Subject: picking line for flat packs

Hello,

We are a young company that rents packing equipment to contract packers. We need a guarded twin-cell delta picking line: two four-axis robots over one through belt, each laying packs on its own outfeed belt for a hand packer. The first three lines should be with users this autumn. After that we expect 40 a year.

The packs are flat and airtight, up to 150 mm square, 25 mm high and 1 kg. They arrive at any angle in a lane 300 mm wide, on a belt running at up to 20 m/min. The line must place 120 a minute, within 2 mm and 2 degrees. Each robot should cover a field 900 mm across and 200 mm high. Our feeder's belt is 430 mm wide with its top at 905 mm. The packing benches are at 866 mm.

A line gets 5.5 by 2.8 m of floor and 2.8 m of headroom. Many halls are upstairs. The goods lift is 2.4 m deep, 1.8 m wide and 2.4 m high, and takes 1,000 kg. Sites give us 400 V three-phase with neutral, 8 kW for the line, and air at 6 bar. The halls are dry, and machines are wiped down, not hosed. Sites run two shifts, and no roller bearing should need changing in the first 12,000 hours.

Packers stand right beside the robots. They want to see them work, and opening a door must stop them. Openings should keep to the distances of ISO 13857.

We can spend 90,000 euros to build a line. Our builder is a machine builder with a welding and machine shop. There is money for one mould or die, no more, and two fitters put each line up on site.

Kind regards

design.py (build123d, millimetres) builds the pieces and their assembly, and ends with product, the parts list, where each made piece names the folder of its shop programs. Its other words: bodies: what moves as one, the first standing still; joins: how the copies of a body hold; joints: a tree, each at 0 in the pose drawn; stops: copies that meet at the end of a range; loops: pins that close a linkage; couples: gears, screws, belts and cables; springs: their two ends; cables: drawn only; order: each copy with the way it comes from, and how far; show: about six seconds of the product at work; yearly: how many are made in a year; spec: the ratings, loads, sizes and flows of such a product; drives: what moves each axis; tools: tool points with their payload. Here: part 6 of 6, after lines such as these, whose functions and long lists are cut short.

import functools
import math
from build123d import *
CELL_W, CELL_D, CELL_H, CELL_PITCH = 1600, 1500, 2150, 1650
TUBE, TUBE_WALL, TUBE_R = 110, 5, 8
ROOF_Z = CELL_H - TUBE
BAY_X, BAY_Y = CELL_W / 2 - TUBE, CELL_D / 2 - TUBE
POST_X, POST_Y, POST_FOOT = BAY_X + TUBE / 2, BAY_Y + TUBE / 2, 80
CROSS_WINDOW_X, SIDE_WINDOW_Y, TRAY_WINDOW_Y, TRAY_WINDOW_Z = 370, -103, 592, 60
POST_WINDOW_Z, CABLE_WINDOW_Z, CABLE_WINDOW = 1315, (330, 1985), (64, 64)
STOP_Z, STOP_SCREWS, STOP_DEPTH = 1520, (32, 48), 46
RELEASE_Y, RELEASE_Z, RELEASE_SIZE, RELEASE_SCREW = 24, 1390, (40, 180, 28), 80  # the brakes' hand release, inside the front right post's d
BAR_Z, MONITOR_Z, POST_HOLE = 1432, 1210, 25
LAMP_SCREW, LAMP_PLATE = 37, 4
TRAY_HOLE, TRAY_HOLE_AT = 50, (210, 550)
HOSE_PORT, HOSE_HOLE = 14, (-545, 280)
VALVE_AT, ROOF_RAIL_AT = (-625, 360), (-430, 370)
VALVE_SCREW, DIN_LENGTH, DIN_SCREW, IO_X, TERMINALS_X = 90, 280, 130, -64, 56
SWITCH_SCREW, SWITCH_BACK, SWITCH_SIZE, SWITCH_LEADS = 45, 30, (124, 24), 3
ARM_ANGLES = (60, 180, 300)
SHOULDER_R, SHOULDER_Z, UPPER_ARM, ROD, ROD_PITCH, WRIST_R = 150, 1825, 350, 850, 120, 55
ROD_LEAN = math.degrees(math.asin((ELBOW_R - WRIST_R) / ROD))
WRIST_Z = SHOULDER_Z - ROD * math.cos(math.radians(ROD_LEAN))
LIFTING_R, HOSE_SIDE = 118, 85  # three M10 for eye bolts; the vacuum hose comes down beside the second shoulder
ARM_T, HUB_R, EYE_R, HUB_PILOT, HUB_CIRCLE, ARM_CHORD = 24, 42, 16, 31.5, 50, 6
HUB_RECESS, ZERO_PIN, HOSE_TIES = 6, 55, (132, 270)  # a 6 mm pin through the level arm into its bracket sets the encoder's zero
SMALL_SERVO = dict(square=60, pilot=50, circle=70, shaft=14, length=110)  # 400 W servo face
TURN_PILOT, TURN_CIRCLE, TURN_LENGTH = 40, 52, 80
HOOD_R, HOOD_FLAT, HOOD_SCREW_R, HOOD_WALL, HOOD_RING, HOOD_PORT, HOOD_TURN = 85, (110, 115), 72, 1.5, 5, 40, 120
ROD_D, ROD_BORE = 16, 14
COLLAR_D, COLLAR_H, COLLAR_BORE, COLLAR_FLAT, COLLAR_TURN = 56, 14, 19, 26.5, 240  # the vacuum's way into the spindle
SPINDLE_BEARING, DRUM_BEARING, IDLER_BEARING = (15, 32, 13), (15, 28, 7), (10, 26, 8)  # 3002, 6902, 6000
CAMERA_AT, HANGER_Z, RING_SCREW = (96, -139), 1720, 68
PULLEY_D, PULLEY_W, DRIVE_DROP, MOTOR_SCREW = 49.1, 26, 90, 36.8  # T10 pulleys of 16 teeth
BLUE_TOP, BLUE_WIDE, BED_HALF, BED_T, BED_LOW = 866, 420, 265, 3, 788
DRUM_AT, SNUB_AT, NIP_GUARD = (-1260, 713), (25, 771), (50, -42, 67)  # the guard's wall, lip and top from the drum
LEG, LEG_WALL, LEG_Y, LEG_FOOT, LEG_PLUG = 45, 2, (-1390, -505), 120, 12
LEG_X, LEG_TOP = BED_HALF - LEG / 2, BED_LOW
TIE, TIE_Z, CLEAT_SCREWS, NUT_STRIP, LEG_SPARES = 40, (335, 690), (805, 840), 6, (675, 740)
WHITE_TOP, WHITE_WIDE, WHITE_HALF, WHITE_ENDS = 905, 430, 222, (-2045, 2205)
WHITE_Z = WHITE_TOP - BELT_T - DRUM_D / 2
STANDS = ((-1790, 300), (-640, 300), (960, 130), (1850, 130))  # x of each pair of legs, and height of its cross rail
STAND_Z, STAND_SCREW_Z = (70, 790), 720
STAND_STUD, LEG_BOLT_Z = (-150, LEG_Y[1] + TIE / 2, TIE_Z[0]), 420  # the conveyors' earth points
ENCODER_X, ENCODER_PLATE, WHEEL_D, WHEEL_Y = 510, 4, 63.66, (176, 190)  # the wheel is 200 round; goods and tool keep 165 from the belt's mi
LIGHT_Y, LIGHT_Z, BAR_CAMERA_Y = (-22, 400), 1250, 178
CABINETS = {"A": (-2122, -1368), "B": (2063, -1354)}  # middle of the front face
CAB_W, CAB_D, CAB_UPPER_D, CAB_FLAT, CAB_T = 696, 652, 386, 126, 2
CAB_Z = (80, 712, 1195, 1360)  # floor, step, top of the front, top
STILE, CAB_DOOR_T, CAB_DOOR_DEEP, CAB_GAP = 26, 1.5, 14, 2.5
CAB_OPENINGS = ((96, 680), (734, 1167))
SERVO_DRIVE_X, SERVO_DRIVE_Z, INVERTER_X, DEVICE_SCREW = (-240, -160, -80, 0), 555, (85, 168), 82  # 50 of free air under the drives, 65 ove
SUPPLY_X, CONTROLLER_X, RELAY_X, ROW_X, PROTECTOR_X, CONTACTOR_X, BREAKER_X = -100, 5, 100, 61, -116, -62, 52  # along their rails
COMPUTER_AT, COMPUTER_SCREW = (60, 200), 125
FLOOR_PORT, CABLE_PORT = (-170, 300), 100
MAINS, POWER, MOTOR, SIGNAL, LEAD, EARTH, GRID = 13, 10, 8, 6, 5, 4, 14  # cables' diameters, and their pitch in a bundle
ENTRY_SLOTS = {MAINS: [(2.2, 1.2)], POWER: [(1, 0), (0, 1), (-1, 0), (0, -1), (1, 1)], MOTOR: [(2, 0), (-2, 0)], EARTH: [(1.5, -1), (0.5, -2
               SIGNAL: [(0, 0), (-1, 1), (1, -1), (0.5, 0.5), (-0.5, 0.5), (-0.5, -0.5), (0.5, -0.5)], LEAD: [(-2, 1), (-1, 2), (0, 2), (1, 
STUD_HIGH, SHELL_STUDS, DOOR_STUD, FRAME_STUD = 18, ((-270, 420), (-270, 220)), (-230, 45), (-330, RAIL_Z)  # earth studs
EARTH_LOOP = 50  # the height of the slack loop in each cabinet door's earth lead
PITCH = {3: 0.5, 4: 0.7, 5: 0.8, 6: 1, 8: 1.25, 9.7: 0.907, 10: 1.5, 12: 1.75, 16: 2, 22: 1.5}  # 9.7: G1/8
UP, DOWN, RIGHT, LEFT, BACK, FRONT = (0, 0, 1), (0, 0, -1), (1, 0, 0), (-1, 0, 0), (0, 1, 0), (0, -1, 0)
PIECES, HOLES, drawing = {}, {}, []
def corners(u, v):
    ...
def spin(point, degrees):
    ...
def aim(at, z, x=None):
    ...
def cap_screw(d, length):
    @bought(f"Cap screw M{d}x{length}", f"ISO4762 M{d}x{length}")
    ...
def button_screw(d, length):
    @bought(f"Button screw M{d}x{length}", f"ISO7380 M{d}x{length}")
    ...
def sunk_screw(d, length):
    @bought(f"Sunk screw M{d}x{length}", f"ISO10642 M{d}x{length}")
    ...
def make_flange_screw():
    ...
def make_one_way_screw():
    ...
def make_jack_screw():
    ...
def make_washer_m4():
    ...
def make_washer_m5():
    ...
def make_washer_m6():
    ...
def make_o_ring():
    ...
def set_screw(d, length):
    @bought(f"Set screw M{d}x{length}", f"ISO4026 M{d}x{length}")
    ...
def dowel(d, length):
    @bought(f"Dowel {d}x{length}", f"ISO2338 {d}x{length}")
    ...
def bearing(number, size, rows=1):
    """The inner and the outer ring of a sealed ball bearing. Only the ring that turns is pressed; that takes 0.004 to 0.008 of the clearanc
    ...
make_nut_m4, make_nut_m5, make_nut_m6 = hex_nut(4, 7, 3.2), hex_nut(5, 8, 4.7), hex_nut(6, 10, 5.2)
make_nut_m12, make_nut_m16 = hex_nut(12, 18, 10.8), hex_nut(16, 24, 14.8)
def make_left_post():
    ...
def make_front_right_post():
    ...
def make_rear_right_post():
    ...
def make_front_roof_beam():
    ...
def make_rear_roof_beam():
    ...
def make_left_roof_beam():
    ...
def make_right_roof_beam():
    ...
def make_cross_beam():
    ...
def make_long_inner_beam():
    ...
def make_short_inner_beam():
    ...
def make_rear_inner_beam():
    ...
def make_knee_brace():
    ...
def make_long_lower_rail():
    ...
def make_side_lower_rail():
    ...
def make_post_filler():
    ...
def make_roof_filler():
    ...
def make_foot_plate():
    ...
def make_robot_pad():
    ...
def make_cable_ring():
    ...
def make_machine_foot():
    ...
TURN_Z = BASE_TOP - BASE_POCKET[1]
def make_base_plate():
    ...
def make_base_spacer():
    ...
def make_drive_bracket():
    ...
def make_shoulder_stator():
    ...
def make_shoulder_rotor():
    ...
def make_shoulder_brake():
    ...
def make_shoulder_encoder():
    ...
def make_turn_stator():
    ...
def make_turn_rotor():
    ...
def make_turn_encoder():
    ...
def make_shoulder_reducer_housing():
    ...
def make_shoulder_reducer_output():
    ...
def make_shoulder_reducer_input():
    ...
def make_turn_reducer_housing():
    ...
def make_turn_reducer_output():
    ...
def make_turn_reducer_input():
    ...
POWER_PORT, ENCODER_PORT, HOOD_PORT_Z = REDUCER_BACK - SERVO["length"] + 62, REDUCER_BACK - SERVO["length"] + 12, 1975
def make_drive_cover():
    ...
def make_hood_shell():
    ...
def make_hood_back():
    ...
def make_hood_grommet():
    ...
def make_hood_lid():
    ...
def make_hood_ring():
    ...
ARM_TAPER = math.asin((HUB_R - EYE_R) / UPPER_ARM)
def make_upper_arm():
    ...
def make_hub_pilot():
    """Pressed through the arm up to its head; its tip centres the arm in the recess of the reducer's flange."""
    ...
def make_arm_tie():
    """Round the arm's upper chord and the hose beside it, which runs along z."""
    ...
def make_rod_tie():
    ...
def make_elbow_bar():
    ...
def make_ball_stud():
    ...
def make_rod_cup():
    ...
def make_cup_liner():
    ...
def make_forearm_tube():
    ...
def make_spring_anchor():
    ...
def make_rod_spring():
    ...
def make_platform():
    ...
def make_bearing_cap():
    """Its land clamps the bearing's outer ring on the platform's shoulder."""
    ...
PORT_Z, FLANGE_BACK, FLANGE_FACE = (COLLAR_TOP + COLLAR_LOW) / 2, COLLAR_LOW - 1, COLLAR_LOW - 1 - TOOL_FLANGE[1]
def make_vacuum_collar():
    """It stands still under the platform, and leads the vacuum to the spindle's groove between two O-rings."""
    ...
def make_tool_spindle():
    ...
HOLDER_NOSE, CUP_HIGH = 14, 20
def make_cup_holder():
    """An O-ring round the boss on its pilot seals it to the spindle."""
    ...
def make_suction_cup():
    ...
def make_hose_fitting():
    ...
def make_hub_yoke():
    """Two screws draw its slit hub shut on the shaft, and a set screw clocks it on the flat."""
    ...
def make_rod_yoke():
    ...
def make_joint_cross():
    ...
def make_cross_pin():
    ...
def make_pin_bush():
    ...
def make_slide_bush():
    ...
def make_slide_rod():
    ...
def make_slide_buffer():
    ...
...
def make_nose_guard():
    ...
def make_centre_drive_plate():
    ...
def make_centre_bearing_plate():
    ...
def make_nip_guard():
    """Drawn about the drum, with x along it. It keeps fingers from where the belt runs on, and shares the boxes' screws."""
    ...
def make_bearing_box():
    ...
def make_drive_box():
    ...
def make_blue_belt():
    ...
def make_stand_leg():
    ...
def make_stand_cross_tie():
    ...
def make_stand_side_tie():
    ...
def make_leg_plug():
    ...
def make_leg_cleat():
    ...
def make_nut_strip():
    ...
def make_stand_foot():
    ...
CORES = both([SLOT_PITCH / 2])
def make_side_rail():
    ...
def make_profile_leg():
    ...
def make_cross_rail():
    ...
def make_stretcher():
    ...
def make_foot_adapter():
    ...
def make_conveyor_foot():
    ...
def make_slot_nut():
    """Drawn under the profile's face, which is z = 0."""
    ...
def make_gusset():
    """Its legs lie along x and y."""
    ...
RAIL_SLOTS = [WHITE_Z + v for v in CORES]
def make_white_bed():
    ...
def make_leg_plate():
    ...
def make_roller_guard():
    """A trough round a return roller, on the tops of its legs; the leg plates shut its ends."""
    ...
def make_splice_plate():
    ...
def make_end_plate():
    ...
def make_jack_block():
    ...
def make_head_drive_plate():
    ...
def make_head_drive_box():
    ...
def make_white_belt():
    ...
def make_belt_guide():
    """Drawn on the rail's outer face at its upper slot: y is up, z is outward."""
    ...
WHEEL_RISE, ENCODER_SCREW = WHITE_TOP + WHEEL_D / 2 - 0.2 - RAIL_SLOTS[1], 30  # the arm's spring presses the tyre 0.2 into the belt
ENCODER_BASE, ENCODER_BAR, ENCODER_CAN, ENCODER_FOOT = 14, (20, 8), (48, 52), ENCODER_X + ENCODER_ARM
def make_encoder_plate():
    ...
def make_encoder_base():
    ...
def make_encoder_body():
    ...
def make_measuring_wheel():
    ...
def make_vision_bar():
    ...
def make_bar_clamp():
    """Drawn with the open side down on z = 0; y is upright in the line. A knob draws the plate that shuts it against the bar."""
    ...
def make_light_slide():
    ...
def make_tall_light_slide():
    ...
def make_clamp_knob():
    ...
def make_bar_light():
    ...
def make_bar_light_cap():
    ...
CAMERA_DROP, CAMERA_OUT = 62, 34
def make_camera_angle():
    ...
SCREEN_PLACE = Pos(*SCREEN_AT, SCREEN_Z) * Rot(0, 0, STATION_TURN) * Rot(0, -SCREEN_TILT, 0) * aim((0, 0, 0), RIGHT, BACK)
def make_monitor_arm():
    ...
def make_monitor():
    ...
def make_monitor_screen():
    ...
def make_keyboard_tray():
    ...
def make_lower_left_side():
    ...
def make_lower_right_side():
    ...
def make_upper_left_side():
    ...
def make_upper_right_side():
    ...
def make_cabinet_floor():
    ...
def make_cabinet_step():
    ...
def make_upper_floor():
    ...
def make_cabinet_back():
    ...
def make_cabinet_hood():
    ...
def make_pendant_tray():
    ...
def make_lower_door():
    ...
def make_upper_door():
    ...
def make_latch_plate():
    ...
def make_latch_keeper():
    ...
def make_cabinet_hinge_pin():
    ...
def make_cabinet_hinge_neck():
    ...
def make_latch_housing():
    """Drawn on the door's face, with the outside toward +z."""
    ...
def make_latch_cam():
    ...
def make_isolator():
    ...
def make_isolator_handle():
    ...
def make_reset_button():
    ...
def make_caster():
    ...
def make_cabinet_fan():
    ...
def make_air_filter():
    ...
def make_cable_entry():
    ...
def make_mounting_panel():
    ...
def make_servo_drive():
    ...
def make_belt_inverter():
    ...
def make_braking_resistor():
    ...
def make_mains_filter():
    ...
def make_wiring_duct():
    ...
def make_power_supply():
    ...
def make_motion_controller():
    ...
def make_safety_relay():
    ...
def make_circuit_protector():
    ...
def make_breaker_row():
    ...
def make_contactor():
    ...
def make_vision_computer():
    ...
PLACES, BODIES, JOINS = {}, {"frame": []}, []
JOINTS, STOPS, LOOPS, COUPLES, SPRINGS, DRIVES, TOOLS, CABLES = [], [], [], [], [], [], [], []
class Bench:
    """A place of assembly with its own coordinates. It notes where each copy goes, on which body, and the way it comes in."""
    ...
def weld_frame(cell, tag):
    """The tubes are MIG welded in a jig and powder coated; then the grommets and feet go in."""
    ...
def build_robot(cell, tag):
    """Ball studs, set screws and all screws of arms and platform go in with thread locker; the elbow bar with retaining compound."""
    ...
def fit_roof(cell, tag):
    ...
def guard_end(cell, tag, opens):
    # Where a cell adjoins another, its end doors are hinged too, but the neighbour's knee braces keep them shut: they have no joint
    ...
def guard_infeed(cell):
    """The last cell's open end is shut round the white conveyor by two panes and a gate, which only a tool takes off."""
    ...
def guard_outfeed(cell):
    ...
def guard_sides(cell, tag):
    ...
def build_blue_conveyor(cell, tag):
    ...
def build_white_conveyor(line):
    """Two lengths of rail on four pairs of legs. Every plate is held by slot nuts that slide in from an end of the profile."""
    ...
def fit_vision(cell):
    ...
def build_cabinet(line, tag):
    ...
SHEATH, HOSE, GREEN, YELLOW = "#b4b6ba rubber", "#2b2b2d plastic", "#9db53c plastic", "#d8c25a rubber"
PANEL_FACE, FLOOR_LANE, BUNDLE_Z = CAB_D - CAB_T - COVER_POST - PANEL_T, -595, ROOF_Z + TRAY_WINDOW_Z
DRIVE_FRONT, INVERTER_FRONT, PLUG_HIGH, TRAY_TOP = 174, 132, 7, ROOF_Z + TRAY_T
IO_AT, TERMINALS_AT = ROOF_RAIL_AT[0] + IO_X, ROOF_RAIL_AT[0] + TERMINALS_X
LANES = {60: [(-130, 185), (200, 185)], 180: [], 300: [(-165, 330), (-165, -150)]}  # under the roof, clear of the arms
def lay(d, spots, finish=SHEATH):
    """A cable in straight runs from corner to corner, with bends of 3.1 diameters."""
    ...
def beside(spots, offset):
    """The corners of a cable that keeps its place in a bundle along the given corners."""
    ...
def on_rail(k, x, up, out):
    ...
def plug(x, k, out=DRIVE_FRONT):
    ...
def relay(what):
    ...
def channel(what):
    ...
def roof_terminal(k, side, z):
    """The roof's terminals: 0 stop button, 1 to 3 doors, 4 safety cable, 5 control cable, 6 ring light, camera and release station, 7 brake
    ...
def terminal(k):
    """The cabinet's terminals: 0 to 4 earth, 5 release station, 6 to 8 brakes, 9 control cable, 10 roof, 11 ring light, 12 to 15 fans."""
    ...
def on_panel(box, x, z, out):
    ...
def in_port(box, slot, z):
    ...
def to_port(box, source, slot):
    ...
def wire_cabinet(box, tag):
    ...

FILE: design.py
def earth_cabinet(box, tag):
    """From the mains' earth core to the earth terminals, and on to a stud on each box and each door."""
    studs = [(*at, z + CAB_T + 9) for at, z in zip(SHELL_STUDS, CAB_Z)]
    (x, y, z), (u, v, w), start = *studs, terminal(1)
    core, end = on_rail(2, BREAKER_X + 45, -35, 52), terminal(4)
    lay(EARTH, [on_panel(box, *p) for p in (core, (*core[:2], 140), (*end[:2], 140), end)], GREEN)
    lay(EARTH, [on_panel(box, *start), on_panel(box, *start[:2], 110), *box.points((x, y + 50, z), (x, y + 5, z))], GREEN)
    lay(EARTH, [*box.points((x + 5, y, z), (x + 30, y, z), (x + 30, y - 50, 300)), in_port(box, (-2, -1), CAB_Z[1] - 90), in_port(box, (-2, -1), w + 30), *box.points((u, v + 40, w), (u, v + 5, w))], GREEN)
    for k, (x, y, z) in enumerate(studs):
        lug = (DOOR_STUD[0] - 5, CAB_DOOR_T + 9, CAB_OPENINGS[k][0] + DOOR_STUD[1])
        lay(EARTH, box.points((x, y - 5, z), (x, 170, z), *[(x, v, lug[2] + EARTH_LOOP) for v in (170, 110)], (x, 110, lug[2]), (x, 90, lug[2])), GREEN)
        CABLES[-1]["through"] += [[f"cabinet {tag} door {k + 1}", box.point((lug[0] - out, lug[1] + up, lug[2])), box.way(way)] for out, up, way in ((40, 18, (0.6, -0.8, 0)), (0, 0, RIGHT))]


def link_cabinets(boxes):
    """The two controllers share the camera's targets and the belt's count; the two safety relays are linked, so that any stop halts the line."""
    for source, slot, y in ((on_rail(0, CONTROLLER_X + 40, 42, 70), (-3, 0), FLOOR_LANE - 25), (relay("link"), (3, 0), FLOOR_LANE - 51)):
        ends = [[*to_port(box, source, slot), in_port(box, slot, LEAD / 2), (in_port(box, slot, 0)[0], y, LEAD / 2)] for box in boxes]
        lay(LEAD, ends[0] + ends[1][::-1])


def to_socket(cell, angle, x, y, top, level):
    """Along a lane, and down through the drive cover to a socket of a shoulder servo."""
    end = spin((SHOULDER_R + x, y, SHOULDER_Z + top), angle)
    return cell.points(*[(u, v, level) for u, v in LANES[angle]], (*end[:2], level), end)


def to_camera(cell, aside, out, z, level):
    """Down past the end of the third drive, where no rod swings, and along under the hanger."""
    hanger = lambda y, z: spin((SHOULDER_R + CAMERA_AT[0] + aside, y, z), ARM_ANGLES[-1])
    return cell.points((-172, 300, level), (-172, -60, level), (-240, -120, level), hanger(-370, level), hanger(-370, z), hanger(CAMERA_AT[1] - out, z))


def wire_robot(box, cell):
    """The bundle leaves the cabinet's floor and climbs the rear left post. Servo and camera cables leave it under the roof; the rest go on to the tray."""
    low, x = GRID + POWER / 2, 320 - POST_X
    start = Vector(*in_port(box, (0, 0), low)) - cell.at.position
    spine = [(start.X, start.Y, 135), start, (start.X, FLOOR_LANE, low), (x, FLOOR_LANE, low), (x, BAY_Y - 90, low), (x, BAY_Y - 90, CABLE_WINDOW_Z[0]), (x, POST_Y, CABLE_WINDOW_Z[0]), (-POST_X, POST_Y, CABLE_WINDOW_Z[0])]
    run = lambda slot, *rest: beside(cell.points(*spine, *rest), (slot[0] * GRID, slot[1] * GRID, 0))

    def under_roof(d, source, slot, rest):
        x, z = TUBE - POST_X, CABLE_WINDOW_Z[1]
        lay(d, [*to_port(box, source, slot)[:2], *run(slot, (-POST_X, POST_Y, z), (x, POST_Y, z), (x, BAY_Y - 90, z)), *rest])

    def to_device(slot, x, y, z):
        route = run(slot, (-POST_X, POST_Y, BUNDLE_Z), (-POST_X, TRAY_WINDOW_Y, BUNDLE_Z), (x, TRAY_WINDOW_Y, BUNDLE_Z))
        return [*route, (route[-1].X, y + 40, z), (route[-1].X, y, z)]

    def into_hood(side, socket_):
        outside, inside = (spin((r, side, HOOD_PORT_Z), HOOD_TURN) for r in (200, 88))
        return cell.points(outside, inside, (*inside[:2], socket_[2]), socket_)

    top = TURN_Z + TURN_LENGTH + SMALL_SERVO["length"]
    for drive, angle, (u, v) in zip(SERVO_DRIVE_X, (*ARM_ANGLES, None), ((1, 0), (0, 1), (-1, 0), (0, -1))):
        under_roof(POWER, plug(drive, 0), (u, v), to_socket(cell, angle, -5, POWER_PORT, 54, 2000) if angle else into_hood(-9, (-9, 44, top - 62)))
        under_roof(SIGNAL, plug(drive, 1), ((u - v) / 2, (u + v) / 2), to_socket(cell, angle, 0, ENCODER_PORT, 50, 1985) if angle else into_hood(2, (-9, 37, top - 12)))
    under_roof(SIGNAL, on_rail(0, CONTROLLER_X + 20, -42, 70), (0, 0), to_camera(cell, 12, 20, HANGER_Z - 12, 1962))
    lay(POWER, to_port(box, terminal(9), (1, 1))[:2] + to_device((1, 1), *roof_terminal(5, 1, TRAY_TOP + 25)))
    lay(SIGNAL, to_port(box, relay("stop circuit"), (1, -1))[:2] + to_device((1, -1), *roof_terminal(4, 1, TRAY_TOP + 25)), YELLOW)  # both channels of the stop circuit
    lay(SIGNAL, to_port(box, on_rail(0, CONTROLLER_X - 42, 42, 70), (-1, 1))[:2] + to_device((-1, 1), IO_AT + 30, ROOF_RAIL_AT[1] + 50, TRAY_TOP + 45))
    air = to_device((-1, -1), VALVE_AT[0], VALVE_AT[1] + VALVE_SCREW - 10, TRAY_TOP + 45)
    lay(8, air[1:], HOSE)  # plant air, filtered and regulated, is brought to the floor under the cabinet
    floor = run(ENTRY_SLOTS[EARTH][0])[:5]
    lay(EARTH, [*to_port(box, terminal(2), ENTRY_SLOTS[EARTH][0])[:2], *floor[:4], floor[4] - Vector(0, 80, 0), *cell.points((FRAME_STUD[0], BAY_Y - 9, 40), (FRAME_STUD[0], BAY_Y - 9, FRAME_STUD[1] - 5))], GREEN)


def wire_roof(cell):
    """Brakes, ring light, camera, remote I/O and valves; then the leads inside the beams.
    Stop button and door switches end on the terminals, where bridges put them in series with the safety cable; only the stack light ends on the I/O."""
    row = ROOF_RAIL_AT[1]
    *brakes, light = [(u - TRAY_HOLE_AT[0], v + TRAY_HOLE_AT[1]) for u, v in corners(11, 11)]
    for k, (angle, hole) in enumerate(zip(ARM_ANGLES, brakes)):
        x, y, z = roof_terminal(7, 1, TRAY_TOP + 22 + 6 * k)
        lay(LEAD, cell.points((x, y, z), (x, y + 30, z), (*hole, z), (*hole, 1972)) + to_socket(cell, angle, 6, POWER_PORT, 54, 1972))
    x, y, z = roof_terminal(6, 1, TRAY_TOP + 22)
    lay(LEAD, cell.points((x, y, z), (x, light[1], z), (*light, z), (*light, 1954)) + to_camera(cell, 0, 82, HANGER_Z - 33, 1954))
    (x, y, z), hole = roof_terminal(6, 1, TRAY_TOP + 16), (-TRAY_HOLE_AT[0], TRAY_HOLE_AT[1])
    lay(LEAD, cell.points((x, y, z), (x, hole[1], z), (*hole, z), (*hole, 1968)) + to_camera(cell, -12, 20, HANGER_Z - 12, 1968))
    x, y, z = roof_terminal(5, -1, TRAY_TOP + 22)
    lay(LEAD, cell.points((x, y, z), (x, row - 70, z), (IO_AT + 45, row - 70, z), (IO_AT + 45, row - 50, z)))
    x, z = IO_AT - 45, TRAY_TOP + 30
    lay(LEAD, cell.points((x, row - 50, z), (x, row - 70, z), (VALVE_AT[0] + 40, row - 70, z)))
    x, y, z = CELL_W / 2 - SWITCH_BACK, CELL_D / 2 - SWITCH_BACK, BUNDLE_Z - 26
    leads = {1: [(-x, SWITCH_LEADS, z), (-x, SWITCH_LEADS, ROOF_Z)],
             2: [(-x, y, z), (-SWITCH_LEADS, y, z), (-SWITCH_LEADS, y, ROOF_Z)],
             0: [(8 - x, -y, z), (SWITCH_LEADS, -y, z), (SWITCH_LEADS, -y, ROOF_Z)],
             -1: [(16 - x, 10 - POST_Y, z), (POST_X, 10 - POST_Y, z), (POST_X, 10 - POST_Y, STOP_Z), (POST_X, STOP_DEPTH - 2 - CELL_D / 2, STOP_Z)],
             -2: [(24 - x, 20 - POST_Y, z), (POST_X - 10, 20 - POST_Y, z), (POST_X, -POST_Y, CELL_H - 20), (POST_X, -POST_Y, CELL_H + LAMP_PLATE + 130)],
             -3: [(32 - x, RELEASE_Y - POST_Y, z + 8), (POST_X - 18, RELEASE_Y - POST_Y, z + 8), (POST_X - 18, RELEASE_Y - POST_Y, RELEASE_Z), (BAY_X, RELEASE_Y - POST_Y, RELEASE_Z)]}
    for slot, lead in leads.items():
        start, v = (IO_AT - 15, row + 50, z) if slot == -2 else roof_terminal(6 if slot == -3 else slot + 1, 1, z), TRAY_WINDOW_Y + 7 * slot + 4
        lay(LEAD, cell.points(start, (start[0], v, z), (lead[0][0], v, z), *lead), SHEATH if slot < -1 else YELLOW)


def over_floor(box, d, source, slot, spots):
    """Earth leads run behind the robot's bundle, the others in front of it."""
    first, y = in_port(box, slot, d / 2), FLOOR_LANE + (36 + 5 * slot[0] if d == EARTH else -33 - 5 * max(slot[0], 0))
    lay(d, [*to_port(box, source, slot), first, (first[0], y, d / 2), (spots[0][0], y, d / 2), *spots], GREEN if d == EARTH else SHEATH)

def wire_belts(box, cell, tag):
    x, y, tie, motor = 5 + TIE / 2 - LEG_X, LEG_Y[1] - 48, TIE_Z[0] + 10, (115 - BED_HALF, DRUM_AT[0], DRUM_AT[1] - DRIVE_DROP - 62)
    blue = [(x, y, 4), (x, y, tie), (x, DRUM_AT[0], tie), (motor[0], DRUM_AT[0], tie + 80), motor]
    over_floor(box, MOTOR, plug(INVERTER_X[0], 0, INVERTER_FRONT), (2, 0), cell.points(*blue))
    x, y, z = STAND_STUD
    over_floor(box, EARTH, terminal(3), ENTRY_SLOTS[EARTH][1], cell.points((x, y + 9, EARTH / 2), (x, y + 9, z - 5)))
    if tag == "A":
        x, y = STANDS[0][0] + CORES[0], WHITE_HALF + 9
        over_floor(box, EARTH, terminal(0), ENTRY_SLOTS[EARTH][2], [(x - 45, y, EARTH / 2), (x - 45, y, 60), (x, y, 130), (x, y, LEG_BOLT_Z - 5)])
        x, y, z = STANDS[0][0] - 50, WHITE_HALF - 115, WHITE_Z - DRIVE_DROP - 62
        white = [(x, y, 4), (x, y, z - 70), (WHITE_ENDS[0], y, z - 70), (WHITE_ENDS[0], y, z)]
        over_floor(box, MOTOR, plug(INVERTER_X[1], 0, INVERTER_FRONT), (-2, 0), white)
    else:
        x, y, z = STANDS[2][0] - 50, WHITE_HALF + 22, RAIL_SLOTS[1] + WHEEL_RISE  # the lead passes over the arm's pivot
        over_floor(box, LEAD, on_rail(0, CONTROLLER_X + 42, -42, 70), (-2.5, -1), [(x, y, LEAD / 2), (x, y, STAND_Z[1]), (ENCODER_FOOT + 70, y, STAND_Z[1]), (ENCODER_FOOT + 70, y, z), (ENCODER_FOOT, y, z)])
        CABLES[-1]["through"].append(["encoder arm", [ENCODER_X + ENCODER_CAN[0] / 2, y, round(z, 2)], list(LEFT)])


def wire_vision(box, cell):
    """From the computer over the floor, and up behind the front right post, to the lights, the camera and the monitor."""
    for k, source in enumerate((channel("computer"), on_rail(0, CONTROLLER_X + 20, 42, 70))):  # its supply, and its link to the controller
        slot, y, z = (1 - k, -2), COMPUTER_AT[1] - 20 - 20 * k, CAB_Z[1] + 22
        lay(LEAD, [on_panel(box, *source), on_panel(box, *source[:2], 275), in_port(box, slot, CAB_Z[1] - 90), in_port(box, slot, z),
                   *box.points((FLOOR_PORT[0] + 60 - 30 * k, y, z), (COMPUTER_AT[0] - COMPUTER_SCREW + 12, y, z))])
    face, under, lens = CELL_W / 2, BAR_Z - 47.5, BAR_Z - CAMERA_DROP - 17
    ends = [[(face + 14, y + 48, under), (face + 14, y + 48, LIGHT_Z - 6), (face + 14, y + 22, LIGHT_Z - 6)] for y in LIGHT_Y]
    ends.append([(face + CAMERA_OUT, BAR_CAMERA_Y - 60, under), (face + CAMERA_OUT, BAR_CAMERA_Y - 60, lens), (face + CAMERA_OUT, BAR_CAMERA_Y - 20, lens)])
    ends.append([(Pos(face, -POST_Y, 0) * SCREEN_PLACE * Pos(-120, -100, out)).position for out in (-40, 0)])
    for k, (slot, end) in enumerate(zip(((-2, 1), (-1, 2), (0, 2), (1, 2)), ends)):
        y, z, first, height = COMPUTER_AT[1] + 20 * k, CAB_Z[1] + 40, in_port(box, slot, LEAD / 2), Vector(*end[0]).Z
        source = [*box.points((COMPUTER_AT[0] - COMPUTER_SCREW + 12, y, z), (FLOOR_PORT[0] + 60, y, z)), in_port(box, slot, z)]
        out, inside, y = face + 8 + 7 * k, face - 8 - 6 * k, 12 - BAY_Y
        climb = cell.points((out, y, LEAD / 2), (out, y, 290), (inside, y, 360), (inside, y, height), (face + 14, y + 40, height), *end)
        lay(LEAD, [*source, first, (first[0], climb[0][1], LEAD / 2), *climb])


def lay_vacuum_hose(cell, tag):
    """It comes down through the base and meets the second arm on its axis, so that no angle pulls it. It is tied along arm and rod, and hangs slack at elbow and platform."""
    arm = cell.moved(Rot(0, 0, ARM_ANGLES[1]) * Pos(SHOULDER_R, 0, SHOULDER_Z), f"arm {tag}2")
    link = arm.moved(Pos(UPPER_ARM, ROD_PITCH / 2, 0) * Rot(0, ROD_LEAN, 0), f"rod {tag}2b")
    tool = cell.moved(Pos(0, 0, WRIST_Z + PORT_Z) * Rot(0, 0, COLLAR_TURN), f"platform {tag}")
    chord = arm.moved(Rot(0, math.degrees(ARM_TAPER), 0) * Pos(0, 0, HUB_R - ARM_CHORD / 2))
    (x, y, _), level, on_rod = spin((SHOULDER_R, HOSE_SIDE, 0), ARM_ANGLES[1]), ROOF_Z - 20, (-170, -ROD / 2, 170 - ROD)
    lay(SIGNAL, cell.points((VALVE_AT[0] + 40, HOSE_HOLE[1], TRAY_TOP + 35), (*HOSE_HOLE, TRAY_TOP + 35), (*HOSE_HOLE, level), (x, 240, level), (x, y, level), (x, y, SHOULDER_Z)) + [arm.point((0, HOSE_SIDE - 25, 0))], HOSE)
    CABLES[-1]["through"] += [[bench.body, bench.point(p), bench.way(way)] for bench, p, way in (
        (arm, (0, HOSE_SIDE - 30, 0), FRONT), (arm, (30, 25, 3), RIGHT),
        *[(chord, (u, (ARM_T + SIGNAL) / 2, 0), RIGHT) for u in HOSE_TIES],
        (arm, (UPPER_ARM, 55, 45), (0.8, 0.6, 0)), (link, (30, 25, -10), DOWN),
        *[(link, (0, (ROD_D + SIGNAL) / 2, z), DOWN) for z in on_rod],
        (tool, (170, -15, 45), DOWN), (tool, (120, 0, 0), LEFT), (tool, (COLLAR_FLAT + 24, 0, 0), LEFT))]
    for bench, make, places, on in ((chord, make_arm_tie, [aim((u, 0, 0), RIGHT, DOWN) for u in HOSE_TIES], "Upper arm"), (link, make_rod_tie, [(0, 0, z) for z in on_rod], "Forearm tube")):
        held, ties = next(name for name in BODIES[bench.body] if name.startswith(on)), [bench.copy(make, at) for at in places]
        bench.step(ties, in_place="tied")
        JOINS.extend([tie, held, "tie"] for tie in ties)


# ------------------------------------------------------------------ The line
line = Bench()
cells = {tag: line.moved(Pos(s * CELL_PITCH / 2, 0, 0)) for tag, s in (("A", -1), ("B", 1))}
for tag in "BA":
    weld_frame(cells[tag], tag)
    guard_end(cells[tag], tag, opens=tag == "A")
build_white_conveyor(line)
guard_infeed(cells["B"])
guard_outfeed(cells["A"])
for tag, cell in cells.items():
    build_blue_conveyor(cell, tag)
    build_robot(cell, tag)
    fit_roof(cell, tag)
fit_vision(cells["B"])
for tag, cell in cells.items():
    guard_sides(cell, tag)
boxes = {tag: line.moved(Pos(*at, 0)) for tag, at in CABINETS.items()}
for (tag, cell), box in zip(cells.items(), boxes.values()):
    build_cabinet(line, tag)
    wire_cabinet(box, tag)
    earth_cabinet(box, tag)
    wire_robot(box, cell)
    wire_roof(cell)
    wire_belts(box, cell, tag)
    lay_vacuum_hose(cell, tag)
link_cabinets(boxes.values())
wire_vision(boxes["B"], cells["B"])


def reach(tag, x, y, z, turn):
    """The joint values that bring the suction cup to a point of its cell."""
    values = {f"turn {tag}": turn}
    for n, angle in enumerate(ARM_ANGLES, 1):
        u, v, w = spin((x, y, z - FLANGE_FACE + HOLDER_NOSE + CUP_HIGH), -angle)
        out, drop = u + WRIST_R - SHOULDER_R, SHOULDER_Z - w
        along = (out ** 2 + v ** 2 + drop ** 2 + UPPER_ARM ** 2 - ROD ** 2) / (2 * UPPER_ARM)
        values[f"shoulder {tag}{n}"] = round(math.degrees(math.atan2(drop, out) - math.acos(along / math.hypot(out, drop))), 1)
    return values


# Each robot picks from the white belt, turns the piece, and lays it on its blue belt; the two work in turn.
PICK, PLACE, LIFT = WHITE_TOP + 20, BLUE_TOP + 20, WHITE_TOP + 110
CYCLE = [(230, 70, LIFT, -180), (190, 70, PICK, -180), (150, 70, LIFT, -180), (0, -380, LIFT, 180), (0, -390, PLACE, 180), (0, -380, LIFT, 180), (-120, -60, LIFT, 0), (0, 0, LIFT, 0)]
SHOW = [{"move": {**reach("A", *CYCLE[k]), **reach("B", *CYCLE[k - 3]), "white drum": 70 * (k + 1), "blue drum A": 90 * (k + 1), "blue drum B": 90 * (k + 1)}, "seconds": 0.75} for k in range(len(CYCLE))]
TOOL_Z = WRIST_Z + FLANGE_FACE
VACUUM = [{"of": "air", "bar": 0.8, "in": cell.point((0, 0, TOOL_Z - HOLDER_NOSE - 14)), "out": cell.point(spin((COLLAR_FLAT + 20, 0, WRIST_Z + PORT_Z), COLLAR_TURN)), "bore": 2} for cell in cells.values()]
SPEC = {"grams": 1500000, "volts": 400, "watts": 8000, "flows": VACUUM}


if __name__ == "__main__":
    assembly = Compound(children=[
        *[at * make_flange_screw() for at in PLACES["Flange screw"]],  # Flange screw
        *[at * make_one_way_screw() for at in PLACES["One-way screw"]],  # One-way screw
        *[at * make_jack_screw() for at in PLACES["Jack screw"]],  # Jack screw
        *[at * make_washer_m4() for at in PLACES["Washer M4"]],  # Washer M4
        *[at * make_washer_m5() for at in PLACES["Washer M5"]],  # Washer M5
        *[at * make_washer_m6() for at in PLACES["Washer M6"]],  # Washer M6
        *[at * make_o_ring() for at in PLACES["O-ring"]],  # O-ring
        *[at * make_nut_m4() for at in PLACES["Nut M4"]],  # Nut M4
        *[at * make_nut_m5() for at in PLACES["Nut M5"]],  # Nut M5
        *[at * make_nut_m6() for at in PLACES["Nut M6"]],  # Nut M6
        *[at * make_nut_m12() for at in PLACES["Nut M12"]],  # Nut M12
        *[at * make_nut_m16() for at in PLACES["Nut M16"]],  # Nut M16
        *[at * make_left_post() for at in PLACES["Left post"]],  # Left post
        *[at * make_front_right_post() for at in PLACES["Front right post"]],  # Front right post
        *[at * make_rear_right_post() for at in PLACES["Rear right post"]],  # Rear right post
        *[at * make_front_roof_beam() for at in PLACES["Front roof beam"]],  # Front roof beam
        *[at * make_rear_roof_beam() for at in PLACES["Rear roof beam"]],  # Rear roof beam
        *[at * make_left_roof_beam() for at in PLACES["Left roof beam"]],  # Left roof beam
        *[at * make_right_roof_beam() for at in PLACES["Right roof beam"]],  # Right roof beam
        *[at * make_cross_beam() for at in PLACES["Cross beam"]],  # Cross beam
        *[at * make_long_inner_beam() for at in PLACES["Long inner beam"]],  # Long inner beam
        *[at * make_short_inner_beam() for at in PLACES["Short inner beam"]],  # Short inner beam
        *[at * make_rear_inner_beam() for at in PLACES["Rear inner beam"]],  # Rear inner beam
        *[at * make_knee_brace() for at in PLACES["Knee brace"]],  # Knee brace
        *[at * make_long_lower_rail() for at in PLACES["Long lower rail"]],  # Long lower rail
        *[at * make_side_lower_rail() for at in PLACES["Side lower rail"]],  # Side lower rail
        *[at * make_post_filler() for at in PLACES["Post filler"]],  # Post filler
        *[at * make_roof_filler() for at in PLACES["Roof filler"]],  # Roof filler
        *[at * make_foot_plate() for at in PLACES["Foot plate"]],  # Foot plate
        *[at * make_robot_pad() for at in PLACES["Robot pad"]],  # Robot pad
        *[at * make_cable_ring() for at in PLACES["Cable ring"]],  # Cable ring
        *[at * make_machine_foot() for at in PLACES["Machine foot"]],  # Machine foot
        *[at * make_base_plate() for at in PLACES["Base plate"]],  # Base plate
        *[at * make_base_spacer() for at in PLACES["Base spacer"]],  # Base spacer
        *[at * make_drive_bracket() for at in PLACES["Drive bracket"]],  # Drive bracket
        *[at * make_shoulder_stator() for at in PLACES["Shoulder stator"]],  # Shoulder stator
        *[at * make_shoulder_rotor() for at in PLACES["Shoulder rotor"]],  # Shoulder rotor
        *[at * make_shoulder_brake() for at in PLACES["Shoulder brake"]],  # Shoulder brake
        *[at * make_shoulder_encoder() for at in PLACES["Shoulder encoder"]],  # Shoulder encoder
        *[at * make_turn_stator() for at in PLACES["Turn stator"]],  # Turn stator
        *[at * make_turn_rotor() for at in PLACES["Turn rotor"]],  # Turn rotor
        *[at * make_turn_encoder() for at in PLACES["Turn encoder"]],  # Turn encoder
        *[at * make_shoulder_reducer_housing() for at in PLACES["Shoulder reducer housing"]],  # Shoulder reducer housing
        *[at * make_shoulder_reducer_output() for at in PLACES["Shoulder reducer output"]],  # Shoulder reducer output
        *[at * make_shoulder_reducer_input() for at in PLACES["Shoulder reducer input"]],  # Shoulder reducer input
        *[at * make_turn_reducer_housing() for at in PLACES["Turn reducer housing"]],  # Turn reducer housing
        *[at * make_turn_reducer_output() for at in PLACES["Turn reducer output"]],  # Turn reducer output
        *[at * make_turn_reducer_input() for at in PLACES["Turn reducer input"]],  # Turn reducer input
        *[at * make_drive_cover() for at in PLACES["Drive cover"]],  # Drive cover
        *[at * make_hood_shell() for at in PLACES["Hood shell"]],  # Hood shell
        *[at * make_hood_back() for at in PLACES["Hood back"]],  # Hood back
        *[at * make_hood_grommet() for at in PLACES["Hood grommet"]],  # Hood grommet
        *[at * make_hood_lid() for at in PLACES["Hood lid"]],  # Hood lid
        *[at * make_hood_ring() for at in PLACES["Hood ring"]],  # Hood ring
        *[at * make_upper_arm() for at in PLACES["Upper arm"]],  # Upper arm
        *[at * make_hub_pilot() for at in PLACES["Hub pilot"]],  # Hub pilot
        *[at * make_arm_tie() for at in PLACES["Arm tie"]],  # Arm tie
        *[at * make_rod_tie() for at in PLACES["Rod tie"]],  # Rod tie
        *[at * make_elbow_bar() for at in PLACES["Elbow bar"]],  # Elbow bar
        *[at * make_ball_stud() for at in PLACES["Ball stud"]],  # Ball stud
        *[at * make_rod_cup() for at in PLACES["Rod cup"]],  # Rod cup
        *[at * make_cup_liner() for at in PLACES["Cup liner"]],  # Cup liner
        *[at * make_forearm_tube() for at in PLACES["Forearm tube"]],  # Forearm tube
        *[at * make_spring_anchor() for at in PLACES["Spring anchor"]],  # Spring anchor
        *[at * make_rod_spring() for at in PLACES["Rod spring"]],  # Rod spring
        *[at * make_platform() for at in PLACES["Platform"]],  # Platform
        *[at * make_bearing_cap() for at in PLACES["Bearing cap"]],  # Bearing cap
        *[at * make_vacuum_collar() for at in PLACES["Vacuum collar"]],  # Vacuum collar
        *[at * make_tool_spindle() for at in PLACES["Tool spindle"]],  # Tool spindle
        *[at * make_cup_holder() for at in PLACES["Cup holder"]],  # Cup holder
        *[at * make_suction_cup() for at in PLACES["Suction cup"]],  # Suction cup
        *[at * make_hose_fitting() for at in PLACES["Hose fitting"]],  # Hose fitting
        *[at * make_hub_yoke() for at in PLACES["Hub yoke"]],  # Hub yoke
        *[at * make_rod_yoke() for at in PLACES["Rod yoke"]],  # Rod yoke
        *[at * make_joint_cross() for at in PLACES["Joint cross"]],  # Joint cross
        *[at * make_cross_pin() for at in PLACES["Cross pin"]],  # Cross pin
        *[at * make_pin_bush() for at in PLACES["Pin bush"]],  # Pin bush
        *[at * make_slide_bush() for at in PLACES["Slide bush"]],  # Slide bush
        *[at * make_slide_rod() for at in PLACES["Slide rod"]],  # Slide rod
        *[at * make_slide_buffer() for at in PLACES["Slide buffer"]],  # Slide buffer
        *[at * make_slide_holder() for at in PLACES["Slide holder"]],  # Slide holder
        *[at * make_camera_hanger() for at in PLACES["Camera hanger"]],  # Camera hanger
        *[at * make_ring_light() for at in PLACES["Ring light"]],  # Ring light
        *[at * make_camera() for at in PLACES["Camera"]],  # Camera
        *[at * make_bar_camera() for at in PLACES["Bar camera"]],  # Bar camera
        *[at * make_front_tray() for at in PLACES["Front tray"]],  # Front tray
        *[at * make_middle_left_tray() for at in PLACES["Middle left tray"]],  # Middle left tray
        *[at * make_middle_right_tray() for at in PLACES["Middle right tray"]],  # Middle right tray
        *[at * make_rear_left_tray() for at in PLACES["Rear left tray"]],  # Rear left tray
        *[at * make_rear_right_tray() for at in PLACES["Rear right tray"]],  # Rear right tray
        *[at * make_tray_shim() for at in PLACES["Tray shim"]],  # Tray shim
        *[at * make_device_rail() for at in PLACES["Device rail"]],  # Device rail
        *[at * make_remote_io() for at in PLACES["Remote IO"]],  # Remote IO
        *[at * make_terminal_row() for at in PLACES["Terminal row"]],  # Terminal row
        *[at * make_valve_block() for at in PLACES["Valve block"]],  # Valve block
        *[at * make_brake_board() for at in PLACES["Brake board"]],  # Brake board
        *[at * make_board_post() for at in PLACES["Board post"]],  # Board post
        *[at * make_box_post() for at in PLACES["Box post 33"]],  # Box post 33
        *[at * make_deep_box_post() for at in PLACES["Box post 70"]],  # Box post 70
        *[at * make_panel_post() for at in PLACES["Panel post"]],  # Panel post
        *[at * make_earth_stud() for at in PLACES["Earth stud"]],  # Earth stud
        *[at * make_stand_earth_stud() for at in PLACES["Stand earth stud"]],  # Stand earth stud
        *[at * make_profile_earth_stud() for at in PLACES["Profile earth stud"]],  # Profile earth stud
        *[at * make_hose_grommet() for at in PLACES["Hose grommet"]],  # Hose grommet
        *[at * make_tray_grommet() for at in PLACES["Tray grommet"]],  # Tray grommet
        *[at * make_step_grommet() for at in PLACES["Step grommet"]],  # Step grommet
        *[at * make_lead_grommet() for at in PLACES["Lead grommet"]],  # Lead grommet
        *[at * make_window_grommet() for at in PLACES["Window grommet"]],  # Window grommet
        *[at * make_lamp_plate() for at in PLACES["Lamp plate"]],  # Lamp plate
        *[at * make_stack_light_stem() for at in PLACES["Stack light stem"]],  # Stack light stem
        *[at * make_amber_tier() for at in PLACES["Amber tier"]],  # Amber tier
        *[at * make_red_tier() for at in PLACES["Red tier"]],  # Red tier
        *[at * make_green_tier() for at in PLACES["Green tier"]],  # Green tier
        *[at * make_stop_plate() for at in PLACES["Stop plate"]],  # Stop plate
        *[at * make_stop_button() for at in PLACES["Stop button"]],  # Stop button
        *[at * make_stop_button_nut() for at in PLACES["Stop button nut"]],  # Stop button nut
        *[at * make_release_station() for at in PLACES["Release station"]],  # Release station
        *[at * make_front_door() for at in PLACES["Front door"]],  # Front door
        *[at * make_end_door() for at in PLACES["End door"]],  # End door
        *[at * make_rear_door() for at in PLACES["Rear door"]],  # Rear door
        *[at * make_end_guard() for at in PLACES["End guard"]],  # End guard
        *[at * make_lower_guard() for at in PLACES["Lower guard"]],  # Lower guard
        *[at * make_infeed_gate() for at in PLACES["Infeed gate"]],  # Infeed gate
        *[at * make_front_guard() for at in PLACES["Front guard"]],  # Front guard
        *[at * make_rear_guard() for at in PLACES["Rear guard"]],  # Rear guard
        *[at * make_outfeed_guard() for at in PLACES["Outfeed guard"]],  # Outfeed guard
        *[at * make_outfeed_gate() for at in PLACES["Outfeed gate"]],  # Outfeed gate
        *[at * make_guard_strap() for at in PLACES["Guard strap"]],  # Guard strap
        *[at * make_belt_tunnel() for at in PLACES["Belt tunnel"]],  # Belt tunnel
        *[at * make_guard_angle() for at in PLACES["Guard angle"]],  # Guard angle
        *[at * make_long_sill() for at in PLACES["Long sill"]],  # Long sill
        *[at * make_short_sill() for at in PLACES["Short sill"]],  # Short sill
        *[at * make_lap_plate() for at in PLACES["Lap plate"]],  # Lap plate
        *[at * make_hinge_wall_leaf() for at in PLACES["Hinge wall leaf"]],  # Hinge wall leaf
        *[at * make_hinge_door_leaf() for at in PLACES["Hinge door leaf"]],  # Hinge door leaf
        *[at * make_flush_pull() for at in PLACES["Flush pull"]],  # Flush pull
        *[at * make_bar_handle() for at in PLACES["Bar handle"]],  # Bar handle
        *[at * make_door_strike() for at in PLACES["Door strike"]],  # Door strike
        *[at * make_door_switch() for at in PLACES["Door switch"]],  # Door switch
        *[at * make_drum_shell() for at in PLACES["Drum shell"]],  # Drum shell
        *[at * make_blue_drum_shell() for at in PLACES["Blue drum shell"]],  # Blue drum shell
        *[at * make_drum_disc() for at in PLACES["Drum disc"]],  # Drum disc
        *[at * make_blue_drum_shaft() for at in PLACES["Blue drum shaft"]],  # Blue drum shaft
        *[at * make_head_drum_shaft() for at in PLACES["Head drum shaft"]],  # Head drum shaft
        *[at * make_tail_drum_shaft() for at in PLACES["Tail drum shaft"]],  # Tail drum shaft
        *[at * make_idler_tube() for at in PLACES["Idler tube"]],  # Idler tube
        *[at * make_snub_tube() for at in PLACES["Snub tube"]],  # Snub tube
        *[at * make_nose_axle() for at in PLACES["Nose axle"]],  # Nose axle
        *[at * make_snub_axle() for at in PLACES["Snub axle"]],  # Snub axle
        *[at * make_return_axle() for at in PLACES["Return axle"]],  # Return axle
        *[at * make_gearmotor_case() for at in PLACES["Gearmotor case"]],  # Gearmotor case
        *[at * make_gearmotor_shaft() for at in PLACES["Gearmotor shaft"]],  # Gearmotor shaft
        *[at * make_toothed_pulley() for at in PLACES["Toothed pulley"]],  # Toothed pulley
        *[at * make_toothed_belt() for at in PLACES["Toothed belt"]],  # Toothed belt
        *[at * make_slider_bed() for at in PLACES["Slider bed"]],  # Slider bed
        *[at * make_roller_block() for at in PLACES["Roller block"]],  # Roller block
        *[at * make_take_up_lug() for at in PLACES["Take-up lug"]],  # Take-up lug
        *[at * make_jack_stop() for at in PLACES["Jack stop"]],  # Jack stop
        *[at * make_docking_angle() for at in PLACES["Docking angle"]],  # Docking angle
        *[at * make_nose_guard() for at in PLACES["Nose guard"]],  # Nose guard
        *[at * make_centre_drive_plate() for at in PLACES["Centre drive plate"]],  # Centre drive plate
        *[at * make_centre_bearing_plate() for at in PLACES["Centre bearing plate"]],  # Centre bearing plate
        *[at * make_nip_guard() for at in PLACES["Nip guard"]],  # Nip guard
        *[at * make_bearing_box() for at in PLACES["Bearing box"]],  # Bearing box
        *[at * make_drive_box() for at in PLACES["Drive box"]],  # Drive box
        *[at * make_blue_belt() for at in PLACES["Blue belt"]],  # Blue belt
        *[at * make_stand_leg() for at in PLACES["Stand leg"]],  # Stand leg
        *[at * make_stand_cross_tie() for at in PLACES["Stand cross tie"]],  # Stand cross tie
        *[at * make_stand_side_tie() for at in PLACES["Stand side tie"]],  # Stand side tie
        *[at * make_leg_plug() for at in PLACES["Leg plug"]],  # Leg plug
        *[at * make_leg_cleat() for at in PLACES["Leg cleat"]],  # Leg cleat
        *[at * make_nut_strip() for at in PLACES["Nut strip"]],  # Nut strip
        *[at * make_stand_foot() for at in PLACES["Stand foot"]],  # Stand foot
        *[at * make_side_rail() for at in PLACES["Side rail"]],  # Side rail
        *[at * make_profile_leg() for at in PLACES["Profile leg"]],  # Profile leg
        *[at * make_cross_rail() for at in PLACES["Cross rail"]],  # Cross rail
        *[at * make_stretcher() for at in PLACES["Stretcher"]],  # Stretcher
        *[at * make_foot_adapter() for at in PLACES["Foot adapter"]],  # Foot adapter
        *[at * make_conveyor_foot() for at in PLACES["Conveyor foot"]],  # Conveyor foot
        *[at * make_slot_nut() for at in PLACES["Slot nut"]],  # Slot nut
        *[at * make_gusset() for at in PLACES["Gusset"]],  # Gusset
        *[at * make_white_bed() for at in PLACES["White bed"]],  # White bed
        *[at * make_leg_plate() for at in PLACES["Leg plate"]],  # Leg plate
        *[at * make_roller_guard() for at in PLACES["Roller guard"]],  # Roller guard
        *[at * make_splice_plate() for at in PLACES["Splice plate"]],  # Splice plate
        *[at * make_end_plate() for at in PLACES["End plate"]],  # End plate
        *[at * make_jack_block() for at in PLACES["Jack block"]],  # Jack block
        *[at * make_head_drive_plate() for at in PLACES["Head drive plate"]],  # Head drive plate
        *[at * make_head_drive_box() for at in PLACES["Head drive box"]],  # Head drive box
        *[at * make_white_belt() for at in PLACES["White belt"]],  # White belt
        *[at * make_belt_guide() for at in PLACES["Belt guide"]],  # Belt guide

        *[at * make_encoder_plate() for at in PLACES["Encoder plate"]],  # Encoder plate
        *[at * make_encoder_base() for at in PLACES["Encoder base"]],  # Encoder base
        *[at * make_encoder_body() for at in PLACES["Encoder body"]],  # Encoder body
        *[at * make_measuring_wheel() for at in PLACES["Measuring wheel"]],  # Measuring wheel
        *[at * make_vision_bar() for at in PLACES["Vision bar"]],  # Vision bar
        *[at * make_bar_clamp() for at in PLACES["Bar clamp"]],  # Bar clamp
        *[at * make_light_slide() for at in PLACES["Light slide"]],  # Light slide
        *[at * make_tall_light_slide() for at in PLACES["Tall light slide"]],  # Tall light slide
        *[at * make_clamp_knob() for at in PLACES["Clamp knob"]],  # Clamp knob
        *[at * make_bar_light() for at in PLACES["Bar light"]],  # Bar light
        *[at * make_bar_light_cap() for at in PLACES["Bar light cap"]],  # Bar light cap
        *[at * make_camera_angle() for at in PLACES["Camera angle"]],  # Camera angle
        *[at * make_monitor_arm() for at in PLACES["Monitor arm"]],  # Monitor arm
        *[at * make_monitor() for at in PLACES["Monitor"]],  # Monitor
        *[at * make_monitor_screen() for at in PLACES["Monitor screen"]],  # Monitor screen
        *[at * make_keyboard_tray() for at in PLACES["Keyboard tray"]],  # Keyboard tray
        *[at * make_lower_left_side() for at in PLACES["Lower left side"]],  # Lower left side
        *[at * make_lower_right_side() for at in PLACES["Lower right side"]],  # Lower right side
        *[at * make_upper_left_side() for at in PLACES["Upper left side"]],  # Upper left side
        *[at * make_upper_right_side() for at in PLACES["Upper right side"]],  # Upper right side
        *[at * make_cabinet_floor() for at in PLACES["Cabinet floor"]],  # Cabinet floor
        *[at * make_cabinet_step() for at in PLACES["Cabinet step"]],  # Cabinet step
        *[at * make_upper_floor() for at in PLACES["Upper floor"]],  # Upper floor
        *[at * make_cabinet_back() for at in PLACES["Cabinet back"]],  # Cabinet back
        *[at * make_cabinet_hood() for at in PLACES["Cabinet hood"]],  # Cabinet hood
        *[at * make_pendant_tray() for at in PLACES["Pendant tray"]],  # Pendant tray
        *[at * make_lower_door() for at in PLACES["Lower door"]],  # Lower door
        *[at * make_upper_door() for at in PLACES["Upper door"]],  # Upper door
        *[at * make_latch_plate() for at in PLACES["Latch plate"]],  # Latch plate
        *[at * make_latch_keeper() for at in PLACES["Latch keeper"]],  # Latch keeper
        *[at * make_cabinet_hinge_pin() for at in PLACES["Cabinet hinge pin"]],  # Cabinet hinge pin
        *[at * make_cabinet_hinge_neck() for at in PLACES["Cabinet hinge neck"]],  # Cabinet hinge neck
        *[at * make_latch_housing() for at in PLACES["Latch housing"]],  # Latch housing
        *[at * make_latch_cam() for at in PLACES["Latch cam"]],  # Latch cam
        *[at * make_isolator() for at in PLACES["Isolator"]],  # Isolator
        *[at * make_isolator_handle() for at in PLACES["Isolator handle"]],  # Isolator handle
        *[at * make_reset_button() for at in PLACES["Reset button"]],  # Reset button
        *[at * make_caster() for at in PLACES["Caster"]],  # Caster
        *[at * make_cabinet_fan() for at in PLACES["Cabinet fan"]],  # Cabinet fan
        *[at * make_air_filter() for at in PLACES["Air filter"]],  # Air filter
        *[at * make_cable_entry() for at in PLACES["Cable entry"]],  # Cable entry
        *[at * make_mounting_panel() for at in PLACES["Mounting panel"]],  # Mounting panel
        *[at * make_servo_drive() for at in PLACES["Servo drive"]],  # Servo drive
        *[at * make_belt_inverter() for at in PLACES["Belt inverter"]],  # Belt inverter
        *[at * make_braking_resistor() for at in PLACES["Braking resistor"]],  # Braking resistor
        *[at * make_mains_filter() for at in PLACES["Mains filter"]],  # Mains filter
        *[at * make_wiring_duct() for at in PLACES["Wiring duct"]],  # Wiring duct
        *[at * make_power_supply() for at in PLACES["Power supply"]],  # Power supply
        *[at * make_motion_controller() for at in PLACES["Motion controller"]],  # Motion controller
        *[at * make_safety_relay() for at in PLACES["Safety relay"]],  # Safety relay
        *[at * make_circuit_protector() for at in PLACES["Circuit protector"]],  # Circuit protector
        *[at * make_breaker_row() for at in PLACES["Breaker row"]],  # Breaker row
        *[at * make_contactor() for at in PLACES["Contactor"]],  # Contactor
        *[at * make_vision_computer() for at in PLACES["Vision computer"]],  # Vision computer
        *[at * bearing(6000, IDLER_BEARING)[0]() for at in PLACES["Bearing 6000 inner ring"]],  # Bearing 6000 inner ring
        *[at * bearing(6000, IDLER_BEARING)[1]() for at in PLACES["Bearing 6000 outer ring"]],  # Bearing 6000 outer ring
        *[at * bearing(6902, DRUM_BEARING)[0]() for at in PLACES["Bearing 6902 inner ring"]],  # Bearing 6902 inner ring
        *[at * bearing(6902, DRUM_BEARING)[1]() for at in PLACES["Bearing 6902 outer ring"]],  # Bearing 6902 outer ring
        *[at * bearing(3002, SPINDLE_BEARING, 2)[0]() for at in PLACES["Bearing 3002 inner ring"]],  # Bearing 3002 inner ring
        *[at * bearing(3002, SPINDLE_BEARING, 2)[1]() for at in PLACES["Bearing 3002 outer ring"]],  # Bearing 3002 outer ring
        *[at * button_screw(3, 10)() for at in PLACES["Button screw M3x10"]],  # Button screw M3x10
        *[at * button_screw(3, 6)() for at in PLACES["Button screw M3x6"]],  # Button screw M3x6
        *[at * button_screw(3, 8)() for at in PLACES["Button screw M3x8"]],  # Button screw M3x8
        *[at * button_screw(4, 10)() for at in PLACES["Button screw M4x10"]],  # Button screw M4x10
        *[at * button_screw(4, 12)() for at in PLACES["Button screw M4x12"]],  # Button screw M4x12
        *[at * button_screw(4, 16)() for at in PLACES["Button screw M4x16"]],  # Button screw M4x16
        *[at * button_screw(4, 6)() for at in PLACES["Button screw M4x6"]],  # Button screw M4x6
        *[at * button_screw(4, 8)() for at in PLACES["Button screw M4x8"]],  # Button screw M4x8
        *[at * button_screw(5, 10)() for at in PLACES["Button screw M5x10"]],  # Button screw M5x10
        *[at * button_screw(5, 12)() for at in PLACES["Button screw M5x12"]],  # Button screw M5x12
        *[at * button_screw(5, 16)() for at in PLACES["Button screw M5x16"]],  # Button screw M5x16
        *[at * button_screw(5, 20)() for at in PLACES["Button screw M5x20"]],  # Button screw M5x20
        *[at * button_screw(5, 30)() for at in PLACES["Button screw M5x30"]],  # Button screw M5x30
        *[at * button_screw(5, 35)() for at in PLACES["Button screw M5x35"]],  # Button screw M5x35
        *[at * button_screw(5, 8)() for at in PLACES["Button screw M5x8"]],  # Button screw M5x8
        *[at * button_screw(6, 10)() for at in PLACES["Button screw M6x10"]],  # Button screw M6x10
        *[at * button_screw(6, 12)() for at in PLACES["Button screw M6x12"]],  # Button screw M6x12
        *[at * button_screw(6, 16)() for at in PLACES["Button screw M6x16"]],  # Button screw M6x16
        *[at * button_screw(6, 20)() for at in PLACES["Button screw M6x20"]],  # Button screw M6x20
        *[at * button_screw(6, 25)() for at in PLACES["Button screw M6x25"]],  # Button screw M6x25
        *[at * button_screw(6, 40)() for at in PLACES["Button screw M6x40"]],  # Button screw M6x40
        *[at * button_screw(8, 20)() for at in PLACES["Button screw M8x20"]],  # Button screw M8x20
        *[at * button_screw(8, 25)() for at in PLACES["Button screw M8x25"]],  # Button screw M8x25
        *[at * button_screw(8, 45)() for at in PLACES["Button screw M8x45"]],  # Button screw M8x45
        *[at * cap_screw(16, 140)() for at in PLACES["Cap screw M16x140"]],  # Cap screw M16x140
        *[at * cap_screw(4, 16)() for at in PLACES["Cap screw M4x16"]],  # Cap screw M4x16
        *[at * cap_screw(4, 20)() for at in PLACES["Cap screw M4x20"]],  # Cap screw M4x20
        *[at * cap_screw(4, 30)() for at in PLACES["Cap screw M4x30"]],  # Cap screw M4x30
        *[at * cap_screw(4, 35)() for at in PLACES["Cap screw M4x35"]],  # Cap screw M4x35
        *[at * cap_screw(5, 10)() for at in PLACES["Cap screw M5x10"]],  # Cap screw M5x10
        *[at * cap_screw(5, 16)() for at in PLACES["Cap screw M5x16"]],  # Cap screw M5x16
        *[at * cap_screw(5, 20)() for at in PLACES["Cap screw M5x20"]],  # Cap screw M5x20
        *[at * cap_screw(6, 35)() for at in PLACES["Cap screw M6x35"]],  # Cap screw M6x35
        *[at * cap_screw(6, 55)() for at in PLACES["Cap screw M6x55"]],  # Cap screw M6x55
        *[at * cap_screw(8, 40)() for at in PLACES["Cap screw M8x40"]],  # Cap screw M8x40
        *[at * dowel(6, 16)() for at in PLACES["Dowel 6x16"]],  # Dowel 6x16
        *[at * dowel(6, 24)() for at in PLACES["Dowel 6x24"]],  # Dowel 6x24
        *[at * set_screw(5, 10)() for at in PLACES["Set screw M5x10"]],  # Set screw M5x10
        *[at * set_screw(5, 6)() for at in PLACES["Set screw M5x6"]],  # Set screw M5x6
        *[at * sunk_screw(4, 12)() for at in PLACES["Sunk screw M4x12"]],  # Sunk screw M4x12
    ])

def threads(name):
    return [{"male": h["kind"] == "thread", "d": h["d"], "pitch": PITCH[h["d"]], "from": list(h["at"]), "to": list(Vector(h["at"]) + Vector(h["way"]) * h["depth"])}
            for h in HOLES.get(name, []) if h["kind"] in ("tap", "thread")]


product = {
    "name": "Twin-cell delta picking line",
    "yearly": 40,
    "pieces": {name: {**facts, **({"threads": threads(name)} if threads(name) else {})} for name, facts in PIECES.items() if name in PLACES},
    "bodies": BODIES,
    "joins": JOINS,
    "joints": JOINTS,
    "stops": STOPS,
    "loops": LOOPS,
    "couples": COUPLES,
    "springs": SPRINGS,
    "drives": DRIVES,
    "tools": TOOLS,
    # Supply, for each cabinet: 400 V three-phase with neutral and earth, 16 A -> lockable isolator in the left side -> breakers -> mains filter -> safety contactor.
    # 400 V three-phase behind the contactor, 8 A in each phase at rated load: four servo drives (2.9 A, 9 A peak; 1.5 mm2 motor cables, an encoder cable each),
    # and the belt inverters (0.4 A). The drives share one 565 V DC link and one braking resistor; the link runs in the drawn cable between them
    # 24 V, 20 A, from the power supply (230 V, one phase to neutral, 6 A breaker) ahead of the contactor -> 4 mm2 -> circuit protector. Each branch has its own
    # channel and cores of 0.75 mm2 (0.5 in the 4 mm leads): controller 2 A, safety relay 2 A, control supply of drives and inverters 4 A, vision computer 6 A,
    # fans 1 A, brake board 2 A, and over the control cable (18 x 0.5 mm2) and the roof terminals the remote I/O 2 A, and the ring light and the camera 1 A.
    # Brakes, 0.4 A each, are switched in both legs: plus by two delayed contacts of the safety relay in series, 0 V by the brake board on the call of each drive's
    # brake output. Board -> terminals -> control cable -> roof terminals -> coils. A 33 V suppressor across each coil lets it close quickly. At every start the
    # drives press against the closed brakes, which shows up a shorted switch. Release station -> roof terminals -> control cable -> brake board: with the
    # enabling button and an axis' button both held, that brake opens although the cell is stopped.
    # Stop circuit, two channels, yellow: stop button and the three pairs of door switches -> roof terminals, bridged in series -> safety cable -> safety relay;
    # the braking resistor's thermal switch is in series with it. The stop is of category 1. The instant contacts go to the quick-stop input of every drive and
    # inverter and to the controller's stop input: 32 ms of switching and 83 ms of braking from 10 m/s make 0.115 s, in which
    # a hand at 1.6 m/s covers 184 of the 234 from pane to work cylinder. After 0.15 s the delayed contacts drop safe torque off, the contactor and the brakes.
    # The reset button in the cabinet's left side arms the relay again, through the contactor's mirror contact.
    # Over the safe link each relay tells the other, on two channels, whether its own stop circuit is closed, armed or not: any stop halts both cells, and either may be reset first.
    # EtherCAT: controller port 1 -> drives -> inverters; port 2 -> remote I/O -> valve block and stack light. The belt encoder goes to controller B. The vision
    # computer, on 24 V, feeds the bar lights, the bar camera and the monitor. Each cell's camera goes to its controller's switch; the two switches are linked.
    # Earth: terminals -> a stud on each cabinet box, cabinet door, cell frame and conveyor; each servo and gearmotor by its cable's earth core.
    # Air, 6 bar -> valve block with its ejector -> vacuum hose -> vacuum collar -> hollow spindle -> suction cup.
    "cables": CABLES,
    "order": line.steps,
    "show": SHOW,
    "spec": SPEC,
}
